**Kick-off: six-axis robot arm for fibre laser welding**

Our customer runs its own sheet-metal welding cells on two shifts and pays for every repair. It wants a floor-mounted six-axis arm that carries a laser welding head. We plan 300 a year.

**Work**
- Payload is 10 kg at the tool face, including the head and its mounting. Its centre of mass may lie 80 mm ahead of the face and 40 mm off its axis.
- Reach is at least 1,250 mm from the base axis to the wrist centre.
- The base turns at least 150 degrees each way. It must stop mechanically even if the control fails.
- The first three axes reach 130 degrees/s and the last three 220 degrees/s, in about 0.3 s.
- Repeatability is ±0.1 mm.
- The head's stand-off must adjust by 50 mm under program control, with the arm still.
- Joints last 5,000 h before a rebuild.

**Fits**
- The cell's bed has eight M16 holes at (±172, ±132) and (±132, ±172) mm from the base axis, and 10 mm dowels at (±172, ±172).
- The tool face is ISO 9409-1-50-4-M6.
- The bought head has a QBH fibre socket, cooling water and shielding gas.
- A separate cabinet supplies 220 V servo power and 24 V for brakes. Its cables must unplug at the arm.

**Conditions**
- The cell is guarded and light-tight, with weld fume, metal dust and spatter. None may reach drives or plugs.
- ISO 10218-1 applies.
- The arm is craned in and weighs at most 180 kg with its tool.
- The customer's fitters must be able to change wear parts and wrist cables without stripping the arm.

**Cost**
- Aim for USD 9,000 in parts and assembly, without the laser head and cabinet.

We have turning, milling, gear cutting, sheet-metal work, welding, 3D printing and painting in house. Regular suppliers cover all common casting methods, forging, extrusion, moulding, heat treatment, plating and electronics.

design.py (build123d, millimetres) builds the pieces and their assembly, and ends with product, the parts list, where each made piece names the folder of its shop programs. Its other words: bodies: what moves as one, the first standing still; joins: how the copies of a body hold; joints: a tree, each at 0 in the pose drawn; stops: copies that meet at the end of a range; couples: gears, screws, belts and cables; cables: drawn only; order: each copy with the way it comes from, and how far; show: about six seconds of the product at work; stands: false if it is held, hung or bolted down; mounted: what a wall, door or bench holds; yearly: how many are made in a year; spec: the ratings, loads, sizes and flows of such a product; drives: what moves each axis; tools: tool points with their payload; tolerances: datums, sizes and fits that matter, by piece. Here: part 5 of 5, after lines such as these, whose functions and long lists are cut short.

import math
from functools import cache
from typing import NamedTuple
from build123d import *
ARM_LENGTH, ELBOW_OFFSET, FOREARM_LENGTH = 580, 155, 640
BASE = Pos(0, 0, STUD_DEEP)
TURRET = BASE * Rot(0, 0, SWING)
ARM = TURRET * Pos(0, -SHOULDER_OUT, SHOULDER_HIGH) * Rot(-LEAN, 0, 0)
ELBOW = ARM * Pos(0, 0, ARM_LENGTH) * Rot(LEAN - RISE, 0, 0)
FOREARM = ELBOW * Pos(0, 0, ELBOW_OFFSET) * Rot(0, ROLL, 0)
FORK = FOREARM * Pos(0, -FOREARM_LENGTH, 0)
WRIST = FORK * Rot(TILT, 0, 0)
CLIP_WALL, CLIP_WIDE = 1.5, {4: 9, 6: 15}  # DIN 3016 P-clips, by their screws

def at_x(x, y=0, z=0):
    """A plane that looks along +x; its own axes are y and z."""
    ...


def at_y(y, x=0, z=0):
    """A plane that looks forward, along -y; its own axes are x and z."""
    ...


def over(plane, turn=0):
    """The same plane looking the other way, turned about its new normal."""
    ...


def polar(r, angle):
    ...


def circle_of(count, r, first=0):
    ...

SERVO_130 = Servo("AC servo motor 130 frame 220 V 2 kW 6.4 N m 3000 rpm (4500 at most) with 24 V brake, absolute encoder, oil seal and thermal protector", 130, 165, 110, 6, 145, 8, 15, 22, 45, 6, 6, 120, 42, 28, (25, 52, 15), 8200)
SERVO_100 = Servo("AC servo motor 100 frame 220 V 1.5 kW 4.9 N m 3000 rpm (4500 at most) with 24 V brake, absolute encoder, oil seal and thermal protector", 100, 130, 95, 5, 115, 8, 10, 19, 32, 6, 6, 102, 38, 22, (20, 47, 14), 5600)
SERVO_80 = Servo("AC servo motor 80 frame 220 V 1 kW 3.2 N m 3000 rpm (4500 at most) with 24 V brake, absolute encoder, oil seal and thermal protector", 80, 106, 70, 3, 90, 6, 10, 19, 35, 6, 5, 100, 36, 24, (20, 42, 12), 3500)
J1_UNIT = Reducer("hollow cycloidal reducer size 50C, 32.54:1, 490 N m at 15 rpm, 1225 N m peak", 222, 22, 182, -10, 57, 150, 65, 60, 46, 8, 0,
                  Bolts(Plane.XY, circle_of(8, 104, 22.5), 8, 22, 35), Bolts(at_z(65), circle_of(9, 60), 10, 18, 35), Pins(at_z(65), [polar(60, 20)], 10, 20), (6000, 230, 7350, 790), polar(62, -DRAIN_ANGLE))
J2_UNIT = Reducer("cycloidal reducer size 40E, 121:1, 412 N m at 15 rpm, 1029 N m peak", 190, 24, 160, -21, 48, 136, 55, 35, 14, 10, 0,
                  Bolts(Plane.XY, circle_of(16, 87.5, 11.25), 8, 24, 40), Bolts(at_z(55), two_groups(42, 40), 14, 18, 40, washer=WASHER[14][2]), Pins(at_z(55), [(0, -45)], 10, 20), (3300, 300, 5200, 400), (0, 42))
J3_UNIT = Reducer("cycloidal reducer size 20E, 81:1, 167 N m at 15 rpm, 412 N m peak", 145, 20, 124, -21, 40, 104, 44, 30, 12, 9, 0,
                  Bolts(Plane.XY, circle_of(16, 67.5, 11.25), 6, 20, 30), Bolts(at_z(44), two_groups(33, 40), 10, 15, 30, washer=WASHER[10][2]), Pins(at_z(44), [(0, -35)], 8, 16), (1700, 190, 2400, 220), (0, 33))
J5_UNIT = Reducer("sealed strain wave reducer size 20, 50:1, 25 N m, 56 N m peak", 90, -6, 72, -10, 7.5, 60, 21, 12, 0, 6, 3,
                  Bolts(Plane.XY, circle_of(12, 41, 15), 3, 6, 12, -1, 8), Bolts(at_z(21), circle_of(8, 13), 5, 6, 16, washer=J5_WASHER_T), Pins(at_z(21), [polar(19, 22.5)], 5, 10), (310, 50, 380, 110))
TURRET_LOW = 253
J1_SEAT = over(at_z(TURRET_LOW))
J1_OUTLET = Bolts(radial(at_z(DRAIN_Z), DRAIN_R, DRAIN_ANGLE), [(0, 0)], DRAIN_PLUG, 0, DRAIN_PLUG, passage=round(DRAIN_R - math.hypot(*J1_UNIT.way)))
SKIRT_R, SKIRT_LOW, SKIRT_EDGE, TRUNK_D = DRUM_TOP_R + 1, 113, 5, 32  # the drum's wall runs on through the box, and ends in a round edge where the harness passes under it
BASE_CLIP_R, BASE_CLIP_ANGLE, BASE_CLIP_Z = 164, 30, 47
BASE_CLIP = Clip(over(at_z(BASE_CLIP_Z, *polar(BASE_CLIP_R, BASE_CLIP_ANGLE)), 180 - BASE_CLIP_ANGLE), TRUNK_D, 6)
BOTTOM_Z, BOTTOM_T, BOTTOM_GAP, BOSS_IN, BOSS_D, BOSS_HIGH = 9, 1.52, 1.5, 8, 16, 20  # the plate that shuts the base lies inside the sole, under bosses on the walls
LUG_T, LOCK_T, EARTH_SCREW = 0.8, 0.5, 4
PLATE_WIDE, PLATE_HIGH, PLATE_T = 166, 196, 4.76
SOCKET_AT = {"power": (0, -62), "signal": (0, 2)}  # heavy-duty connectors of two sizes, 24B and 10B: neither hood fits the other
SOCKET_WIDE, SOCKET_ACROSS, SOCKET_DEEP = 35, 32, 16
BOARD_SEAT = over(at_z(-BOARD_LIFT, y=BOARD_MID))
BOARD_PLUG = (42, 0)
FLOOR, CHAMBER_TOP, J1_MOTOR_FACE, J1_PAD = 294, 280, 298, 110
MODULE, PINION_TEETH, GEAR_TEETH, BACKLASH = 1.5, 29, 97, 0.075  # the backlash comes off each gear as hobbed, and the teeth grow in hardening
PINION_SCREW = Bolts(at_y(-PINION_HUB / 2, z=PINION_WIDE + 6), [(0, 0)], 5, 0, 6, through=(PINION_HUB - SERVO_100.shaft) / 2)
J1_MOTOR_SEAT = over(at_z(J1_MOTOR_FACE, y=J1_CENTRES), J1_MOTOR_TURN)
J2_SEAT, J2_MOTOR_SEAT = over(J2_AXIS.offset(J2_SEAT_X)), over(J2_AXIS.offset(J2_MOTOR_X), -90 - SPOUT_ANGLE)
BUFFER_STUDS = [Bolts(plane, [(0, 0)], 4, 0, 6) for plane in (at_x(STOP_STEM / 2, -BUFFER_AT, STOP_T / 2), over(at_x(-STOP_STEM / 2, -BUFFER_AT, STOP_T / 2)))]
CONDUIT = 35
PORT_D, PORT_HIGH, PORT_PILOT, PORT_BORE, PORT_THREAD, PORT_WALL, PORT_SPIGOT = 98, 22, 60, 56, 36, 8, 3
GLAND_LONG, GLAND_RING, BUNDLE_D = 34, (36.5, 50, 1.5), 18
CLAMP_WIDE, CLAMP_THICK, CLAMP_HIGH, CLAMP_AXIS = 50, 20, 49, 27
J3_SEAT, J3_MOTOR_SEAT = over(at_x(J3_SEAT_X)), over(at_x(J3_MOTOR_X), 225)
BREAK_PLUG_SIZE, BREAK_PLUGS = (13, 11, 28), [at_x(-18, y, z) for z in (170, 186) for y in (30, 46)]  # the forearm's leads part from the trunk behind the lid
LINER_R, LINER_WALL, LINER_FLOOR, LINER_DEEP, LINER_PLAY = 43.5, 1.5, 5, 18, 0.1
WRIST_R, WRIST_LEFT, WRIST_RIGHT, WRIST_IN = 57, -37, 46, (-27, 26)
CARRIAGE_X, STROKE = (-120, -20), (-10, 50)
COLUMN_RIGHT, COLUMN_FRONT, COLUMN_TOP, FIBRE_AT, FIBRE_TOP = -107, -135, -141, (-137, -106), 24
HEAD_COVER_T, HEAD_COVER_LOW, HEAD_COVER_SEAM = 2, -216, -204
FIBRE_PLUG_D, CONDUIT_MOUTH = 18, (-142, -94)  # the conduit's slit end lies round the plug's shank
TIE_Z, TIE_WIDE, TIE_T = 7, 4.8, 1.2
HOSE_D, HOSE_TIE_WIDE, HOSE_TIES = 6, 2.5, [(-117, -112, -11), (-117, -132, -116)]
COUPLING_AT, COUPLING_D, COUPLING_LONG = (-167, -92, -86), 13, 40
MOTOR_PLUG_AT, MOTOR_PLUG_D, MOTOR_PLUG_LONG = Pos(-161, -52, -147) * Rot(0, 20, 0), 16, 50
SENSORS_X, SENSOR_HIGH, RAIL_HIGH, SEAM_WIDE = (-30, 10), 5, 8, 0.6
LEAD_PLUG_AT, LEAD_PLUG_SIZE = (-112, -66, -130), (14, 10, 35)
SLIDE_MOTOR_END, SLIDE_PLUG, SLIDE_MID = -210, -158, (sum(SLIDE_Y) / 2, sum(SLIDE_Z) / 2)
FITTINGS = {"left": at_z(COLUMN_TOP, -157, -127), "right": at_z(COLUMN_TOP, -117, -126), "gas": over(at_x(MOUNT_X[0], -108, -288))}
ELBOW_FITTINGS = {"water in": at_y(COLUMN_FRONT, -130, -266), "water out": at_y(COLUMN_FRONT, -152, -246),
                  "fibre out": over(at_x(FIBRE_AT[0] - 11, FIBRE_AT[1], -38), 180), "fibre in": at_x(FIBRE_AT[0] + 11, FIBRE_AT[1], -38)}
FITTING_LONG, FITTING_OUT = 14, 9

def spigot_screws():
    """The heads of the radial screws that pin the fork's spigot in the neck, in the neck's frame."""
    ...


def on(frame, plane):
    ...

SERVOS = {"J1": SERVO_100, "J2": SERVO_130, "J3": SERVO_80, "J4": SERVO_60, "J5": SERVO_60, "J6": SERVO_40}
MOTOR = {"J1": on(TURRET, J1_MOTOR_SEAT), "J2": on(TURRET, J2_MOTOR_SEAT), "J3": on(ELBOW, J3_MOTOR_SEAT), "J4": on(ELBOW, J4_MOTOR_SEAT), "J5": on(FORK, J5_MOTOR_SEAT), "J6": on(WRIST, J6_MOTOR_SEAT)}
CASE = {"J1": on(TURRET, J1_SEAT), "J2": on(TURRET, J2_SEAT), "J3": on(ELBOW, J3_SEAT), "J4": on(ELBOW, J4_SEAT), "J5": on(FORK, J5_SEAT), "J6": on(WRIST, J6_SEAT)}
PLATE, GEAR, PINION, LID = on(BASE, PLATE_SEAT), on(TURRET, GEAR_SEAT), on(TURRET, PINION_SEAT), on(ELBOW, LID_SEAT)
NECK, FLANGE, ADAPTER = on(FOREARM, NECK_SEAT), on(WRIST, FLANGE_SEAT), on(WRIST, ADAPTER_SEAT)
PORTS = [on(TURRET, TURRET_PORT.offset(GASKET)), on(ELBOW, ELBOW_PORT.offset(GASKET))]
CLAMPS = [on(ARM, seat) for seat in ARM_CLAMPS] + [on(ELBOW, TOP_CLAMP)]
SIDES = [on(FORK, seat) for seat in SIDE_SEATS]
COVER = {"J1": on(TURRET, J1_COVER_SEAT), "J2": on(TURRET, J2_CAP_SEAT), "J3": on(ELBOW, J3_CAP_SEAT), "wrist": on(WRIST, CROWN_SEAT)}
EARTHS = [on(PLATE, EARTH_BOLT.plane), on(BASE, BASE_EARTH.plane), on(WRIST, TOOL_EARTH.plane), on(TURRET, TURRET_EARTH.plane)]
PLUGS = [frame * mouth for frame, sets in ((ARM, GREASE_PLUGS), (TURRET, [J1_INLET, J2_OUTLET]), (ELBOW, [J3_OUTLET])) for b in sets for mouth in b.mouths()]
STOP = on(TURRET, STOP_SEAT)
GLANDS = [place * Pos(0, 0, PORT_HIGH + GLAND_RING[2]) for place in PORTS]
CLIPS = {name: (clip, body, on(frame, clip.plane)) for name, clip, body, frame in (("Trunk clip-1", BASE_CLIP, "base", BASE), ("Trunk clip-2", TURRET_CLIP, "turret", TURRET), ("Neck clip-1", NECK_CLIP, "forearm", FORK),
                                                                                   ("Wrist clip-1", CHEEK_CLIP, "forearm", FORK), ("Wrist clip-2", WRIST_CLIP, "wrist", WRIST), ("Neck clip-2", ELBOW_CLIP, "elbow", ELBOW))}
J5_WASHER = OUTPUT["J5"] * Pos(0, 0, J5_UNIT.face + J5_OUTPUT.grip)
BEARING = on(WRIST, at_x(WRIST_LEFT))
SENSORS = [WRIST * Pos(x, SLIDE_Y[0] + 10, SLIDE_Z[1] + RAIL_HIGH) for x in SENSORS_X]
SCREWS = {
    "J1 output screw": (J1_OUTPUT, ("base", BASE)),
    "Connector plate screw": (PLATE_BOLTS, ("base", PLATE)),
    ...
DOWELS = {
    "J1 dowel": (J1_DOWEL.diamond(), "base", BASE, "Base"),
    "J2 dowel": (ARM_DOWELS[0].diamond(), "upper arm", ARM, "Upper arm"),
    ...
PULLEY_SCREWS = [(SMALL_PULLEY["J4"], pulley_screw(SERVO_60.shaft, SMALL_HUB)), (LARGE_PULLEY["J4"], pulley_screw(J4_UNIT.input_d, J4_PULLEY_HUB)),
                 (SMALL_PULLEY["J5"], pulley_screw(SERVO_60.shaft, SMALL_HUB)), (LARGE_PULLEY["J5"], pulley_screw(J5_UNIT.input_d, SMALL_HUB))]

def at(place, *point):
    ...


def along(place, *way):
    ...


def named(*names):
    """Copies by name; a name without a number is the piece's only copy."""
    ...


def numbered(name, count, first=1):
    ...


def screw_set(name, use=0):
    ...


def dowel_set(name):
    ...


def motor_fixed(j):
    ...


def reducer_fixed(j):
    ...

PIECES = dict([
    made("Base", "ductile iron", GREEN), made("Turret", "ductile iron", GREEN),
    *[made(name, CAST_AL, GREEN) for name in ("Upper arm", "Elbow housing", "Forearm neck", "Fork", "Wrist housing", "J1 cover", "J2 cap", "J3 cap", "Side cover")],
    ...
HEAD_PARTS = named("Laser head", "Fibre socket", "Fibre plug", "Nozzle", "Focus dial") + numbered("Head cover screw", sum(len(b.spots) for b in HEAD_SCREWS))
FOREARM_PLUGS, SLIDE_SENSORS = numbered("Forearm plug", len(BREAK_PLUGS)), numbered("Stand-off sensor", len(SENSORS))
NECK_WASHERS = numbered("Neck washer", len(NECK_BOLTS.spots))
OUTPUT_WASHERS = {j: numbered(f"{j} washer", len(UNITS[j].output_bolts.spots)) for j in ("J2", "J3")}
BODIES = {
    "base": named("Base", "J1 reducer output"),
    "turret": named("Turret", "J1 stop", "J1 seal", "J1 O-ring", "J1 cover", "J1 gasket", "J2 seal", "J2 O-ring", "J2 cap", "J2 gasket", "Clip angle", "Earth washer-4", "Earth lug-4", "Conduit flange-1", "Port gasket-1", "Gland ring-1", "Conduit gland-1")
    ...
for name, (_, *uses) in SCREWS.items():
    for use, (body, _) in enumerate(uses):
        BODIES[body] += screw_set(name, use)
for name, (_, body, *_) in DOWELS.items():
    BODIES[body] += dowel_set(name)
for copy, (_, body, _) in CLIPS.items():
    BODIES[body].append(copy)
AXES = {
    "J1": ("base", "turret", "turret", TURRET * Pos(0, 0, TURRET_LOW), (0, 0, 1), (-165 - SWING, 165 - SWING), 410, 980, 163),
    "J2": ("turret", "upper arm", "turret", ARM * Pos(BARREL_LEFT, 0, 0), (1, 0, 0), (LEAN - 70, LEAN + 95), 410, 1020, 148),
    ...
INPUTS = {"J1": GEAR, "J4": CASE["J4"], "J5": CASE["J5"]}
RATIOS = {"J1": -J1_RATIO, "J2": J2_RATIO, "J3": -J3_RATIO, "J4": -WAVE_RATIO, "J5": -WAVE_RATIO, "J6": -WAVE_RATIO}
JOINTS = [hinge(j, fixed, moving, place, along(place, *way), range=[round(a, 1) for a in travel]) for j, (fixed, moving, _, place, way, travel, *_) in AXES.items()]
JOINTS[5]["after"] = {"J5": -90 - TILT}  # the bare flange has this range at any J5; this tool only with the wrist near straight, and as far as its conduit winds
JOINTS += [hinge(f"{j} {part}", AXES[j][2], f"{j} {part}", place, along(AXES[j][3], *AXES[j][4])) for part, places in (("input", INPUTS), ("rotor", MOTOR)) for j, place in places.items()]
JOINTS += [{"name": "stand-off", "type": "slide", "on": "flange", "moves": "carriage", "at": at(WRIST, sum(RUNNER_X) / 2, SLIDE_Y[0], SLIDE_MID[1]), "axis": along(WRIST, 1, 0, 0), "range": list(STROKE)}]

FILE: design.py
SLIDE_PARTS = named("Stand-off unit", "Stand-off carriage")
COUPLES = [{"follows": f"{j} input" if j in INPUTS else f"{j} rotor", "drive": j, "ratio": ratio, "between": named(f"{j} reducer input", f"{j} reducer output"), "unit": True} for j, ratio in RATIOS.items()]
COUPLES += [{"follows": "J1 rotor", "drive": "J1 input", "ratio": -GEAR_TEETH / PINION_TEETH, "between": named("J1 pinion", "J1 gear")}]
COUPLES += [{"follows": f"{j} rotor", "drive": f"{j} input", "between": named(f"{j} motor pulley", f"{j} pulley"), "belt": f"{j} belt-1"} for j in ("J4", "J5")]


def put(copies, place=None, travel=0, way=(0, 0, 1)):
    """A step: the copies come from the given side of a frame; from its back, if the travel is negative."""
    copies = [copies] if isinstance(copies, str) else copies
    step = {"put": [c if c[0] == "@" else named(c)[0] for c in copies]}
    return {**step, "from": along(place, *[math.copysign(1, travel) * c for c in way]), "travel": abs(travel)} if place else step


def drive_in(name, use=0, travel=0):
    b, *uses = SCREWS[name]
    return put(screw_set(name, use), uses[use][1] * b.mouths()[0], travel or b.length + 20)


def press_in(name):
    pins, _, frame, _ = DOWELS[name]
    return put(dowel_set(name), frame * pins.mouths()[0], pins.length)


def clip_on(copy, screw_name, use, travel):
    return [put(copy, CLIPS[copy][2], travel), drive_in(screw_name, use, travel)]


def set_screw(copy, place, b):
    return put(copy, place * b.mouths()[0], 10)


def group(name, *steps):
    return {"group": name, "steps": list(steps)}


def servo(j):
    return motor_fixed(j) + named(f"{j} rotor")


def reducer_body(j):
    return reducer_fixed(j) + named(f"{j} reducer output")


def reducer(j):
    return reducer_body(j) + named(f"{j} reducer input")


def sealed(j, parts):
    return put(parts), put(f"{j} O-ring", CASE[j], -30)


def geared_motor(j):
    """The reducer's input is keyed and screwed to the motor's shaft on the bench."""
    return [put(f"{j} reducer input", MOTOR[j], SERVOS[j].shaft_long), drive_in(f"{j} end screw")]


def coaxial_units(j):
    return [group(f"{j} reducer", *sealed(j, reducer_body(j))), group(f"{j} motor", put(servo(j)), *geared_motor(j))]


def coaxial_drive(j):
    return [put(f"{j} seal", MOTOR[j], -20), put(f"@{j} reducer", CASE[j], 90), drive_in(f"{j} case screw"), put(f"@{j} motor", MOTOR[j], -240), drive_in(f"{j} motor screw")]


def belt_motor(j, use):
    return group(f"{j} motor", put(servo(j)), put(f"{j} motor plate", MOTOR[j], 30), drive_in("Belt motor screw", use), put(f"{j} motor pulley", MOTOR[j], 30), set_screw(f"Pulley set screw-{1 + 2 * use}", *PULLEY_SCREWS[2 * use]))


def conduit_port(k):
    return [put(f"Port gasket-{k + 1}", PORTS[k], 10), put(f"Conduit flange-{k + 1}", PORTS[k], 10), drive_in("Conduit flange screw", k), put(f"Gland ring-{k + 1}", PORTS[k], 15), put(f"Conduit gland-{k + 1}", PORTS[k], 15)]


def plug_in(*numbers):
    return [put(f"Grease plug-{n}", PLUGS[n - 1], 15) for n in numbers]


def earth(k, screw_name, travel=20):
    return [put(f"Earth washer-{k + 1}", EARTHS[k], travel), put(f"Earth lug-{k + 1}", EARTHS[k], travel), drive_in(screw_name, 0, travel)]


def close_up(gasket_copy, cover, place, travel, screw_name, use=0):
    return [put(gasket_copy, place, travel), put(cover, place, travel), drive_in(screw_name, use, 160)]


# J5's belt is laid over its pulleys slack, and tensioned in its plate's slots. The forearm's leads are clipped into the fork, and drawn through neck and sleeve as the fork goes on.
# The trunk is drawn through the finished arm, and its plugs' housings go on last. The joints are greased before their plugs go in. The order calls the first "threaded" and leaves out the rest
# The base is built up on an open stand, which gives room under its sole
ORDER = [
    put("Base"), put("J1 sleeve", BASE, 130), put(["Sleeve O-ring", "Face O-ring-5"], BASE, 140), press_in("J1 dowel"),
    group("J1 reducer", *sealed("J1", reducer("J1")), put("J1 gear", GEAR, 15), drive_in("J1 gear screw"), put(["J1 bearing inner ring", "J1 bearing outer ring"], GEAR, 15)),
    group("turret", put("Turret"), put("J1 seal", TURRET, -55), put("@J1 reducer", TURRET, -50), drive_in("J1 case screw")),
    put("@turret", BASE, 130), drive_in("J1 output screw"),
    group("J1 stop", put("J1 stop"), *[set_screw(f"J1 buffer-{k + 1}", STOP, b) for k, b in enumerate(BUFFER_STUDS)]), put("@J1 stop", STOP, 20), drive_in("J1 stop screw"),
    group("J1 motor", put(servo("J1")), put("J1 pinion", MOTOR["J1"], 30), set_screw("Pinion set screw", PINION, PINION_SCREW)),
    put("J1 flange O-ring", BASE, 200), put("@J1 motor", BASE, 200), drive_in("J1 motor screw"),
    *coaxial_units("J2"), *coaxial_drive("J2"),
    group("upper arm", put("Upper arm"), press_in("J2 dowel"), press_in("J3 dowel")),
    put(numbered("Face O-ring", 2), CASE["J2"], 10), put("@upper arm", CASE["J2"], 40), put(OUTPUT_WASHERS["J2"], CASE["J2"], 20), drive_in("J2 output screw"),
    *coaxial_units("J3"),
    group("J4 reducer", put(reducer("J4")), put("J4 pulley", CASE["J4"], -25), set_screw("Pulley set screw-2", *PULLEY_SCREWS[1]), put(numbered("J4 post", 4), CASE["J4"], -10)),
    belt_motor("J4", 0),
    group("elbow", put("Elbow housing"), *coaxial_drive("J3"), put(numbered("Face O-ring", 2, 3), CASE["J3"], 10), put("@J4 reducer", CASE["J4"], 70), drive_in("J4 case screw"),
          {**put("J4 belt"), "path": [along(ELBOW, 0, 25, 0), along(ELBOW, 0, 0, 22), along(ELBOW, 0, 150, 0)]},
          {**put("@J4 motor"), "path": [along(ELBOW, 0, 19, 0), along(ELBOW, 0, 0, 32), along(ELBOW, 0, 160, 0)]}, put("J4 jack screw", ELBOW, 60), drive_in("J4 plate screw")),
    put("@elbow", CASE["J3"], -40), put(OUTPUT_WASHERS["J3"], CASE["J3"], 20), drive_in("J3 output screw"), *plug_in(1, 2, 3, 4, 5), put("Drain plug", on(BASE, J1_OUTLET.plane), 15),
    group("J4 ring", put("J4 ring"), press_in("J4 dowel"), press_in("Neck dowel")),
    put("J4 sleeve", CASE["J4"], 90), put("@J4 ring", CASE["J4"], 15), drive_in("J4 output screw"), put("Forearm neck", NECK, 15), put(NECK_WASHERS, NECK, 20), drive_in("Neck screw"),
    group("wrist", put("Wrist housing"), press_in("J5 dowel"), put("J5 washer", J5_WASHER, 80), put(["J5 bearing inner ring", "J5 bearing outer ring"], BEARING, -12)),
    belt_motor("J5", 1),
    group("J6 drive", put("J6 ring"), put("J6 flange O-ring", WRIST, 10), put(servo("J6"), WRIST, 25), drive_in("J6 motor screw", 0, 110), *geared_motor("J6"), put(reducer_body("J6"), CASE["J6"], 20)),
    group("tool flange", put("Tool flange"), press_in("J6 dowel")),
    group("fork", put("Fork"), press_in("Fork dowel"), put("@wrist", FORK, -130, (0, 1, 0)), put(reducer("J5"), CASE["J5"], -45), drive_in("J5 case screw"), put(screw_set("J5 output screw"), CASE["J5"], 110),
          put("J5 support", BEARING, -45), drive_in("Support screw"), put("J5 liner", BEARING, -45), put("J5 pulley", CASE["J5"], -25), set_screw("Pulley set screw-4", *PULLEY_SCREWS[3]),
          put("@J5 motor", MOTOR["J5"], 130), {**put("J5 belt"), "in_place": "threaded"}, drive_in("J5 plate screw"),
          {**put("Wrist clip-2"), "path": [along(WRIST, 5, -15, 0), along(WRIST, 0, 0, 80)]}, put("@J6 drive", CASE["J6"], 125), drive_in("J6 case screw"), put("Sealing cap", FLANGE, 10), put("@tool flange", FLANGE, 10), drive_in("J6 output screw"),
          *clip_on("Neck clip-1", "Lead clip screw", 0, 20), *clip_on("Wrist clip-1", "Lead clip screw", 1, 30), drive_in("Lead clip screw", 2, 80)),
    put("@fork", NECK, 45), *[put(f"Fork screw-{k + 1}", NECK * place, 20) for k, place in enumerate(spigot_screws())],
    *clip_on("Neck clip-2", "Lead clip screw", 3, 20), put(FOREARM_PLUGS, LID, 60),
    group("turret clip", put("Clip angle"), *clip_on("Trunk clip-2", "Trunk clip screw", 1, 20)), {**put("@turret clip"), "path": [along(TURRET, 0, 0, 20), along(TURRET, -20, 12, 0), along(TURRET, 0, 0, 160)]},
    drive_in("Clip angle screw", 0, 180), *earth(3, "Turret earth screw", 180), *conduit_port(0), *conduit_port(1), *clip_on("Trunk clip-1", "Trunk clip screw", 0, 60),
    group("connector plate", put("Connector plate"), put(["Socket", "Signal socket"], PLATE, 20), drive_in("Socket screw"), put(numbered("Board post", 4), PLATE, -8), put("Battery board", PLATE, -10), drive_in("Board screw"),
          *earth(0, "Earth screw")),
    *earth(1, "Base earth screw", 130), put("Bottom plate", BASE, -20), drive_in("Bottom plate screw"),
    *close_up("Plate gasket", "@connector plate", PLATE, 45, "Connector plate screw"), *close_up("Lid gasket", "Elbow lid", LID, 30, "Elbow lid screw"),
    *close_up("J1 gasket", "J1 cover", COVER["J1"], 15, "J1 cover screw"), *close_up("J2 gasket", "J2 cap", COVER["J2"], 60, "J2 cap screw"), *close_up("J3 gasket", "J3 cap", COVER["J3"], 20, "J3 cap screw"),
    *[step for k in range(2) for step in close_up(f"Side gasket-{k + 1}", f"Side cover-{k + 1}", SIDES[k], 22, "Side cover screw", k)], *close_up("Wrist gasket", "Wrist lid", COVER["wrist"], 10, "Wrist lid screw"),
    *[step for k in range(3) for step in (put(f"Conduit clamp-{k + 1}", CLAMPS[k], 10), drive_in("Clamp screw", k))],
    put(numbered("Anchor stud", 2), BASE, 300), put(numbered("Anchor washer", 2), BASE, 280), put(numbered("Anchor nut", 2), BASE, 280),
    group("adapter", put("Tool adapter"), press_in("Dowel"), press_in("Bracket dowel"), press_in("Bracket diamond pin")),
    group("bracket", put("Bracket"), press_in("Slide dowel"), press_in("Slide diamond pin")),
    group("head mount", put("Head mount"), press_in("Mount dowel"), press_in("Mount diamond pin"), press_in("Head dowel"), press_in("Head diamond pin")),
    put("@adapter", ADAPTER, 10), drive_in("Adapter screw"), put("@bracket", ADAPTER, 10), drive_in("Bracket screw"), *earth(2, "Tool earth screw"),
    put([*SLIDE_PARTS, "Stand-off motor", *SLIDE_SENSORS], WRIST, -10, (0, 1, 0)), drive_in("Slide screw"), put("@head mount", WRIST, -10, (0, 1, 0)), drive_in("Mount screw"),
    put("Gas O-ring", WRIST, 10), {**put(HEAD_PARTS), "path": [along(WRIST, 0, 0, 8), along(WRIST, 0, -60, 0)]}, drive_in("Head screw"),
    *[put(f"{name}-{k + 1}", on(WRIST, plane), 8) for name, planes in (("Fitting", FITTINGS), ("Elbow fitting", ELBOW_FITTINGS)) for k, plane in enumerate(planes.values())],
    put("Cable tie", WRIST, 30), put("Lead plug", WRIST, 30, (1, 0, 0)), put(["Hose coupling", "Round plug"], WRIST, -30, (1, 0, 0)), put(numbered("Hose tie", len(HOSE_TIES)), WRIST, 30, (1, 0, 0)),
]


def cable(d, finish, *runs):
    """Each run is a body, the frame that its points are given in, and the points."""
    return {"d": d, "finish": finish, "through": [[body, at(frame, *point)] for body, frame, *points in runs for point in points]}


def laid(runs, u, v, across=(1, 0, 0)):
    """The way of a lead that keeps its place (u, v) in the section of a bundle; u starts out along across."""
    bodies, points = zip(*[(body, Vector(at(frame, *point))) for body, frame, *points in runs for point in points])
    steps = [b - a for a, b in zip(points, points[1:])]
    headings = [(a * (b.length / a.length) + b * (a.length / b.length)).normalized() for a, b in zip(steps[:1] + steps, steps + steps[-1:])]
    side, lead = Vector(across), []
    for body, point, before, heading in zip(bodies, points, headings[:1] + headings, headings):
        side = (side - (before + heading) * (side.dot(heading) / (1 + before.dot(heading)))).normalized()
        lead.append((body, Location(), point + side * u + heading.cross(side) * v))
    return lead


def backward(run):
    return (*run[:2], *run[:1:-1])


def through_clip(copy, way=1):
    """A bundle, as it passes a clip."""
    clip, body, place = CLIPS[copy]
    return body, place, *[clip.eye + Vector(0, end * way * CLIP_WIDE[clip.screw] / 2, 0) for end in (-1, 1)]


def from_head(name):
    """A hose, as it leaves its fitting."""
    mouth = FITTINGS[name].location if name in FITTINGS else ELBOW_FITTINGS[name].location * over(at_y(0, z=FITTING_OUT)).location
    return "carriage", WRIST * mouth, (0, 0, FITTING_LONG - 4), (0, 0, FITTING_LONG + 4)

def from_socket(kind, x=0, y=0):
    """A lead, as it leaves the back of a socket on the connector plate."""
    return "base", PLATE, *[(x, SOCKET_AT[kind][1] + y, PLATE_T - SOCKET_DEEP - out) for out in (0, 12)]


def at_earth(k):
    """A wire, as it arrives at its ring terminal."""
    return ("base", "base", "flange", "turret")[k], EARTHS[k], (0, 14, 3), (0, 10, 2 + LOCK_T)


def at_lead_plug(x, end):
    """A limit switch's lead, as it leaves the lower (0) or the upper (1) end of its plug."""
    return "carriage", WRIST * Pos(LEAD_PLUG_AT), *[(x, 0, end * LEAD_PLUG_SIZE[2] + (2 * end - 1) * out) for out in (0, 6)]


def in_trunk(kind, u, v):
    """A lead from its socket on the base, in its place in the trunk, to the top of the turret's clip."""
    return laid([*TRUNK, ("base", BASE, *SERVICE_LOOP, *TO_SOCKET[kind]), backward(from_socket(kind))], u, -v, TRUNK_ACROSS)[::-1]


def from_base(j, kind):
    """A motor's lead, as far as it stays in the bundle."""
    u, v = LEADS[j, kind][1]
    middle = laid([backward(TRUNK[0])], 0, BUNDLE_AT, TRUNK_ACROSS)
    return in_trunk(kind, u, v) + ([] if j in ("J1", "J2") else laid(middle + TO_ELBOW, u, v - BUNDLE_AT, TRUNK_ACROSS)[len(middle):])


def at_motor(j, kind):
    return AXES[j][2], on(MOTOR[j], SERVOS[j].socket(kind)), (0, 0, 3), (0, 0, 0)


def at_break(j, kind, end):
    """A lead, as it leaves the trunk's (0) or the forearm's (1) end of its plug in the elbow."""
    return "elbow", on(ELBOW, BREAK_PLUGS[list(FOREARM_LEADS).index((j, kind))]), *[(0, 0, end * BREAK_PLUG_SIZE[2] + (2 * end - 1) * out) for out in (0, 3)]


def motor_lead(j, kind, *points):
    """From the base, by the points, to its motor, or to its plug in the elbow."""
    body, frame = ("turret", TURRET) if j in ("J1", "J2") else ("elbow", ELBOW)
    end = backward(at_break(j, kind, 0)) if (j, kind) in FOREARM_LEADS else at_motor(j, kind)
    return cable(LEADS[j, kind][0], JACKET[kind], *from_base(j, kind), (body, frame, *points), end)


def forearm_lead(j, kind, in_elbow, *runs):
    """From its plug in the elbow, through the neck, then by the runs to its motor."""
    d, spot = FOREARM_LEADS[j, kind]
    return cable(d, JACKET[kind], at_break(j, kind, 1), ("elbow", ELBOW, *in_elbow), *laid(THROUGH_NECK, *spot, along(ELBOW)), *runs, at_motor(j, kind))


def in_wrist(side):
    return laid(THROUGH_WRIST, side * WRIST_LEAD_D / 2, 0, along(FORK, 1, 0, 0))


def into_conduit(u, v):
    """A hose or lead of the tool, in its place in the conduit's mouth."""
    return "carriage", WRIST * Pos(*CONDUIT_MOUTH), (u, v, TIE_Z - TIE_WIDE), (u, v, 30)


def through_tie(k, side):
    """One of the two hoses in a tie, upward."""
    return "carriage", WRIST * Pos(HOSE_TIES[k]), (0, side * HOSE_D, -HOSE_TIE_WIDE), (0, side * HOSE_D, HOSE_TIE_WIDE)


# Between their clamps both conduits hang free, longer than their ends ever come apart, and the outer one runs on, loose on the floor, to the laser's cabinet.
ARM_CONDUIT = [("turret", GLANDS[0], (0, 0, GLAND_LONG - 8), (0, 0, GLAND_LONG + 10)), ("turret", TURRET, (-256, 10, 366), (-312, -36, 358), (-334, -112, 404)),
               ("upper arm", ARM, (-310, 15, 19), (-295, 20, 94), (-280, 20, 170), (-280, 20, 200), (-280, 20, 377), (-280, 20, 407), (-298, 26, 460), (-317, 20, 516), (-320, 8, 577), (-299, -6, 628)),
               ("elbow", ELBOW, (-250, -12, 112), (-198, -10, 141)), ("elbow", GLANDS[1], (0, 0, GLAND_LONG + 10), (0, 0, GLAND_LONG - 8))]
HEAD_CONDUIT = [("carriage", WRIST, (*CONDUIT_MOUTH, 0), (*CONDUIT_MOUTH, 2 * TIE_Z), (-142, -96, 50), (-139, -94, 102), (-110, -85, 180), (-29, -18, 230)), ("forearm", BASE, (74, -331, 1433), (74, -272, 1390)),
                ("elbow", BASE, (25, -122, 1335)), ("elbow", CLAMPS[2], (0, -12, CLAMP_AXIS), (0, 12, CLAMP_AXIS)), ("elbow", BASE, (-6, 150, 1280), (5, 225, 1232), (25, 260, 1135)),
                ("turret", BASE, (38, 260, 880), (39, 260, 700), (53, 260, 537)), ("base", BASE, (90, 260, 367), (135, 260, 243), (200, 270, 125), (290, 295, 35), (393, 290, 20))]

# The trunk is twelve leads of torsion cable; the four of J5 and J6 end in plugs behind the elbow's lid, and the forearm has leads of its own. Each moving length is clipped at both ends
#   box: a service loop lets the connector plate come 150 off, for wiring it and for changing the cells
#   J1: 920 in a braided wear sleeve, which lies in a spiral on the bottom plate and rises through J1's sleeve: 180 degrees a metre, and no bend under R 75
#   J4: from the elbow's clip through the sleeve and a coil of a turn and a half, to the clip on the fork's spigot
#   J5: 410 in the liner, R 40 along its rim and R 20 at the least over the whole range. J6's two leads are each six loose ETFE cores of 0.9 in a braid, which bear R 9
# Each lead has its diameter and its place in the trunk; those of J3 to J6 are a bundle of their own, seven round one
BUNDLE_AT = 5.5
RING = [(u, BUNDLE_AT + v) for u, v in circle_of(7, 6.6, -90)]
LEADS = {("J1", "power"): (10, (5.1, -7.7)), ("J2", "power"): (10, (-5.1, -7.7)), ("J1", "signal"): (6, (11, -0.5)), ("J2", "signal"): (6, (-11, -0.5)), ("J3", "power"): (8, (0, BUNDLE_AT)),
         **{lead: (5, spot) for lead, spot in zip([("J6", "signal"), ("J5", "signal"), ("J5", "power"), ("J6", "power"), ("J4", "signal"), ("J4", "power"), ("J3", "signal")], RING)}}
WRIST_LEAD_D = 3
FOREARM_LEADS = {("J5", "power"): (5, (-2.5, 0)), ("J6", "signal"): (WRIST_LEAD_D, (0, -3.3)), ("J6", "power"): (WRIST_LEAD_D, (0, 3.3)), ("J5", "signal"): (5, (2.5, 0))}
TRUNK_ACROSS, LOOP_R, LOOP_Z = along(TURRET, 0, 1, 0), BASE_CLIP_R - BASE_CLIP.eye.X, BOTTOM_Z + TRUNK_D / 2
TRUNK = [through_clip("Trunk clip-2"), ("turret", TURRET, (0, 0, FLOOR)),
         ("base", BASE, (0, 0, TURRET_LOW), (0, 0, 210), (0, 0, 178), (2, 13, 135), (-7, 48, 92), (-46, 70, 57), (-96, 58, 35), (-130, 14, 27), *[(*polar(LOOP_R, a), LOOP_Z + 0.5) for a in range(200, 340, 27)], (LOOP_R, 5, LOOP_Z + 3)),
         through_clip("Trunk clip-1")]
SERVICE_LOOP = [(92, 117, 31), (58, 165, 33), (10, 200, 37), (-42, 208, 56), (-66, 207, 104)]
TO_SOCKET = {"power": [(-44, 205, 152), (4, 204, 161), (37, 208, 125), (24, 230, 79)], "signal": [(-49, 211, 146), (-12, 237, 141)]}
TO_ELBOW = [("turret", TURRET, (-18, 2, 359), (-49, 8, 373), (-87, 15, 373)), ("turret", GLANDS[0], (0, 0, -30), (0, 0, -PORT_WALL), (0, 0, 4)), *ARM_CONDUIT, ("elbow", GLANDS[1], (0, 0, 4), (0, 0, -PORT_WALL), (0, 0, -22))]
NECK_COIL = [(u, -185 - 191 * math.sin(math.radians(7.5 * k)), v) for k, r in enumerate((3, 11, 18, *[23] * 9)) for u, v in [polar(r, 270 + 45 * k)]]
THROUGH_NECK = [through_clip("Neck clip-2"), ("elbow", ELBOW, (31, -33, ELBOW_OFFSET + 1), (11, -54, ELBOW_OFFSET)), ("forearm", FOREARM, (1, -80, 0), (0, -120, 0), (0, -158, 0), *NECK_COIL), through_clip("Neck clip-1"),
                ("forearm", FORK, (-17, 259, 16), (-21, 247, 3), (-20, 232, -5), (-20, 216, -8))]
CHEEK_SPIRAL = [(-61, *polar(LINER_R - LINER_WALL - 2, -95 - 32.5 * k)) for k in range(8)]
THROUGH_WRIST = [("forearm", FORK, (-57, 140, -22), (-60, 112, -19), (-60, 88, -14)), through_clip("Wrist clip-1"),
                 ("forearm", FORK, (-60, 41, -27), (-60, 20, -35), *CHEEK_SPIRAL, (-63, 39, 3), (-67, 32, -18), (-73, 15, -31), (-74, -7, -28), (-64, -16, -11), (-47, -9, 0)), ("wrist", WRIST, (-30, 5, 2)), through_clip("Wrist clip-2", -1)]
SPARE_COIL = [(-71 + u, -74 + 0.8 * k + 0.45 * u, -190 + 0.8 * v) for k in range(22) for u, v in [polar(30, 270 + 40 * k)]]
BLACK, BLUE, EARTH_WIRE, JACKET = "black rubber", "#1668d8 plastic", "green and yellow plastic", {"power": "#e07820 plastic", "signal": "grey plastic"}

# Rails, all from the controller's cabinet, which holds their breakers and fuses, through the two sockets on the base:
#   motors: six inverter outputs, 3 x 220 V and earth; J1 9 A, J2 12 A, J3 6 A, J4 and J5 1.6 A, J6 1.1 A rated, three times that at peak. J1 to J3 have the power socket's nine 40 A poles,
#     J4 to J6 nine of its 10 A poles; then each motor's orange lead (J1 and J2 2.5 mm2, J3 1.5, the rest 0.34, J6's 0.2 in the forearm), whose earth core earths the link that the motor is screwed to
#   brakes: six switched outputs, each also with a spring-return button that opens its brake in short pulses, 24 V, 0.9 A at most each; by twelve 10 A poles and the same leads. The stop buttons open the two contactors ahead of the inverters, and drop the brakes
#   encoders: 5 V, 0.2 A each, and one RS-485 pair each to its inverter; by the signal socket and each motor's grey lead
#   encoder backup: 3.6 V, 0.3 mA, from the battery board through the signal socket
#   earth: from the power socket to a screw of its own on the connector plate, on the base and, along the trunk, on the turret
#   tool: from the laser's cabinet through the outer conduit: the fibre (1 to 6 kW of light); the stand-off motor (220 V 1.1 A), its brake (24 V) and its encoder (5 V) in one hybrid lead to its own inverter;
#     an earth wire to the bracket, limit switches and the head's interlock (24 V); water to the fibre plug, on to the head, over its loop and back; gas through the head mount to the nozzle
CABLES = [
    cable(CONDUIT, "black plastic", *ARM_CONDUIT),
    cable(CONDUIT, "black plastic", *HEAD_CONDUIT),
    cable(TRUNK_D, "black plastic", *TRUNK),
    motor_lead("J1", "power", (2, -21, 402), (-56, -29, 447), (-106, 10, 434), (-100, 51, 400)),
    motor_lead("J1", "signal", (-15, 8, 372), (-51, 0, 398), (-83, 17, 422), (-84, 51, 442)),
    motor_lead("J2", "power", (16, -18, 366), (34, -43, 388), (53, -73, 397), (64, -103, 410)),
    motor_lead("J2", "signal", (12, -29, 367), (37, -61, 382), (73, -81, 388), (109, -93, 397), (133, -111, 415)),
    motor_lead("J3", "power", (-30, -6, 149), (6, 15, 139), (26, 39, 113), (32, 51, 75)),
    motor_lead("J3", "signal", (-40, 13, 150), (-22, 42, 128), (-18, 52, 88), (7, 52, 56), (44, 53, 48), (75, 52, 51), (91, 44, 43)),
    motor_lead("J4", "power", (-40, 0, 147), (-18, 24, 159), (-10, 54, 150), (-9, 63, 122), (-9, 55, 108)),
    motor_lead("J4", "signal", (-33, -3, 143), (-7, 25, 158), (6, 57, 147), (9, 63, 121), (9, 54, 107)),
    motor_lead("J5", "power", (-55, 2, 160), (-42, 21, 166)),
    motor_lead("J5", "signal", (-54, 11, 166), (-45, 33, 179)),
    motor_lead("J6", "power", (-54, -4, 167), (-44, 18, 180)),
    motor_lead("J6", "signal", (-55, 12, 158), (-44, 34, 166)),
    forearm_lead("J5", "power", [(29, 25, 165), (37, 14, 158)], ("forearm", FORK, (-27, 188, -2), (-42, 167, -6), (-62, 159, -9), (-75, 142, -9), (-71, 125, -9))),
    forearm_lead("J5", "signal", [(33, 39, 180), (42, 20, 166)], ("forearm", FORK, (-19, 185, -9), (-36, 167, 4), (-61, 160, 9), (-75, 143, 9), (-70, 124, 9))),
    forearm_lead("J6", "power", [(29, 26, 179), (36, 15, 165)], ("forearm", FORK, (-24, 186, -9), (-44, 165, -16)), *in_wrist(-1), ("wrist", WRIST, (-7, 45, 13), (0, 38, 30), (-5, 32, 47), (-8, 19, 57), (-8, 3, 54))),
    forearm_lead("J6", "signal", [(33, 37, 168), (43, 20, 161)], ("forearm", FORK, (-25, 188, -16), (-38, 163, -23)), *in_wrist(1), ("wrist", WRIST, (-2, 47, 9), (11, 39, 27), (9, 32, 46), (7, 19, 57), (7, 3, 54))),
    cable(3, BLACK, ("base", on(PLATE, BOARD_SEAT), (*BOARD_PLUG, 8), (*BOARD_PLUG, 20)), ("base", PLATE, (39, 39, -46), (32, 16, -44)), backward(from_socket("signal", 28, 6))),
    cable(3.5, EARTH_WIRE, from_socket("power", -50), ("base", PLATE, (-54, -58, -37), (-64, -43, -39), (-66, -33, -18)), at_earth(0)),
    cable(3.5, EARTH_WIRE, from_socket("power", -42), ("base", BASE, (54, 250, 52), (76, 240, 66), (80, 250, 130), (76, 243, 190), (66, 213, 208), (57, 186, 190)), at_earth(1)),
    cable(3.5, EARTH_WIRE, *in_trunk("power", 0, -13), ("turret", TURRET, (16, 13, 352), (-4, 32, 359), (-27, 27, 340), (-34, 5, 323), (-56, -1, 306)), at_earth(3)),
    cable(HOSE_D, BLUE, from_head("water in"), ("carriage", WRIST, (-124, -145, -204), (-118, -146, -159)), through_tie(1, 0), ("carriage", WRIST, (-115, -123, -70), (-117, -117, -35)), through_tie(0, 0),
          ("carriage", WRIST, (-122, -117, 14), (-139, -120, 27), (-155, -114, 12)), backward(from_head("fibre out"))),
    cable(HOSE_D, BLACK, from_head("fibre in"), through_tie(0, 1), ("carriage", WRIST, (-121, -104, 14), (-131, -99, 42))),
    cable(HOSE_D, BLUE, from_head("left"), ("carriage", WRIST, (-153, -131, -102), (-137, -134, -92), (-121, -129, -102)), backward(through_tie(1, 1)), backward(from_head("right"))),
    cable(HOSE_D, "clear", from_head("water out"), ("carriage", WRIST, (-162, -142, -184), (-169, -120, -140)), ("carriage", WRIST * Pos(COUPLING_AT), (0, -5, -20), (0, 0, 0), (0, 0, 10))),
    cable(HOSE_D, "clear", ("carriage", WRIST * Pos(COUPLING_AT), (0, 0, COUPLING_LONG - 10), (0, 0, COUPLING_LONG)), into_conduit(-10, -3)),
    cable(HOSE_D, "#3a9a3a plastic", from_head("gas"), ("carriage", WRIST, (-154, -108, -288), (-173, -108, -268), (-173, -104, -200), (-168, -84, -120), (-157, -82, -50)), into_conduit(-9, 5)),
    cable(8, "#d8c020 plastic", ("carriage", WRIST, (*FIBRE_AT, FIBRE_TOP), (-138, -104, 50))),
    cable(7, BLACK, ("flange", WRIST, (SLIDE_PLUG, SLIDE_MID[0], SLIDE_MID[1] + 32), (-165, -32, -194)), ("flange", WRIST * MOTOR_PLUG_AT, (0, 0, -8), (0, 0, 0))),
    cable(7, BLACK, ("flange", WRIST * MOTOR_PLUG_AT, (0, 0, MOTOR_PLUG_LONG), (0, 0, MOTOR_PLUG_LONG + 8)), ("carriage", WRIST, (-138, -56, -55)), into_conduit(-3, 10)),
    cable(7, BLACK, ("carriage", WRIST, (COLUMN_RIGHT + HEAD_COVER_T, -92, -198), (-94, -85, -208), *SPARE_COIL, (-100, -50, -148), (-122, -52, -112), (-122, -74, -70)), into_conduit(8, 7)),
    cable(3.5, EARTH_WIRE, backward(at_earth(2)), ("flange", WRIST, (-125, 10, -225), (-148, -8, -212), (-152, -36, -180), (-142, -62, -140)), ("carriage", WRIST, (-138, -72, -70)), into_conduit(1, 5)),
    *[cable(2.5, BLACK, ("flange", place, (0, 0, SENSOR_HIGH)), ("flange", WRIST, (x - 6, -34, -203), (x / 2 - 34, -40, -176)), ("carriage", WRIST, (-96, -46, -166 - side)), backward(at_lead_plug(side, 0)))
      for place, x, side in zip(SENSORS, SENSORS_X, (-3, 3))],
    cable(4, BLACK, at_lead_plug(0, 1), ("carriage", WRIST, (-118, -68, -55)), into_conduit(3, 12)),
]


# A straight seam, 600 long, 1,250 in front of J1 and 645 high, with the nozzle 15 degrees off plumb: come over its start, dip and run the head out, weld, draw it in, lift and go back.
# J4 turns the nozzle down and J5 stays near square, so that the fibre and its conduit leave sideways, ahead of the fork
OUT = 35
SEAM = [(3.1, 53.1, -11.4, 79.9, -15, 31.9, OUT), (11, 54.4, -13.2, 76, -8.2, 32.2, OUT), (18.6, 57.7, -18.1, 72.2, -1.4, 32, OUT), (25.6, 63, -26.3, 69, 5.3, 30.8, OUT)]
WELD = [((-5.9, 52.2, -17.1, 81, -22.5, 24, 0), 1.5), ((-4.8, 53.8, -12.4, 83.6, -21.8, 31, OUT), 0.4), *[(pose, 0.65) for pose in SEAM], ((24.7, 60.7, -29.6, 69.5, 6.1, 25.2, 0), 0.4), ((0,) * 7, 1.5)]


def h7(*seats):
    """Bores by the plane of their mouth and their diameter."""
    return {"features": [{"at": at(mouth.location, d / 2, 0, -2), "size": "H7"} for mouth, d in seats]}


# The seats that set a gear's mesh, or that line J5's reducer up with its support
TOLERANCES = {
    "Turret": h7((J1_SEAT, J1_UNIT.body_d), (over(J1_MOTOR_SEAT), SERVO_100.pilot), (J2_SEAT, J2_UNIT.body_d), (over(J2_MOTOR_SEAT), SERVO_130.pilot)),
    "Elbow housing": h7((J3_SEAT, J3_UNIT.body_d), (over(J3_MOTOR_SEAT), SERVO_80.pilot)),
    "Wrist housing": h7((at_x(WRIST_RIGHT), J5_UNIT.output_d)),
}

product = {
    "name": "Six-axis laser welding robot arm",
    "yearly": 300,
    "pieces": PIECES,
    "bodies": BODIES,
    # The shaft seals and the cap are drawn at the size of their bores, without the oversize that they are sold with; J5's bearing also has retaining compound
    "joins": [named(f"{j} seal", housing) + ["press"] for j, housing in (("J1", "Turret"), ("J2", "Turret"), ("J3", "Elbow housing"))]
    + [named(*pair) + ["press"] for pair in (("J1 bearing inner ring", "J1 gear"), ("J5 bearing outer ring", "Wrist housing"), ("Sealing cap", "J6 reducer output"))]
    + [named(copy, piece) + ["press"] for name, (*_, piece) in DOWELS.items() for copy in dowel_set(name)] + [named("Cable tie", "Fibre plug") + ["tie"]],
    "joints": JOINTS,
    "stops": [{"joint": "stand-off", "at": end, "between": SLIDE_PARTS} for end in STROKE],
    "couples": COUPLES,
    "drives": [{"joint": j, "by": named(f"{j} stator", f"{j} rotor"), "rated": rated, "peak": peak, "speed": speed, "brake": True} for j, (*_, rated, peak, speed) in AXES.items()]
    + [{"joint": "stand-off", "by": SLIDE_PARTS, "rated": 300, "peak": 900, "speed": 200, "brake": True}],  # 0.32 N m at 3000 rpm on a lead of 4 give 450 N
    "tools": [{"on": "Tool flange-1", "at": at(ADAPTER), "payload_kg": 10}],
    "cables": CABLES,
    "tolerances": TOLERANCES,
    "order": ORDER,
    "show": [{"move": dict(zip([*AXES, "stand-off"], pose)), "seconds": seconds, **({"steady": True} if pose in SEAM else {})} for pose, seconds in WELD],
    "stands": False,
    "mounted": named("Base") + numbered("Anchor stud", 2),
    "spec": {"grams": 160000},
}
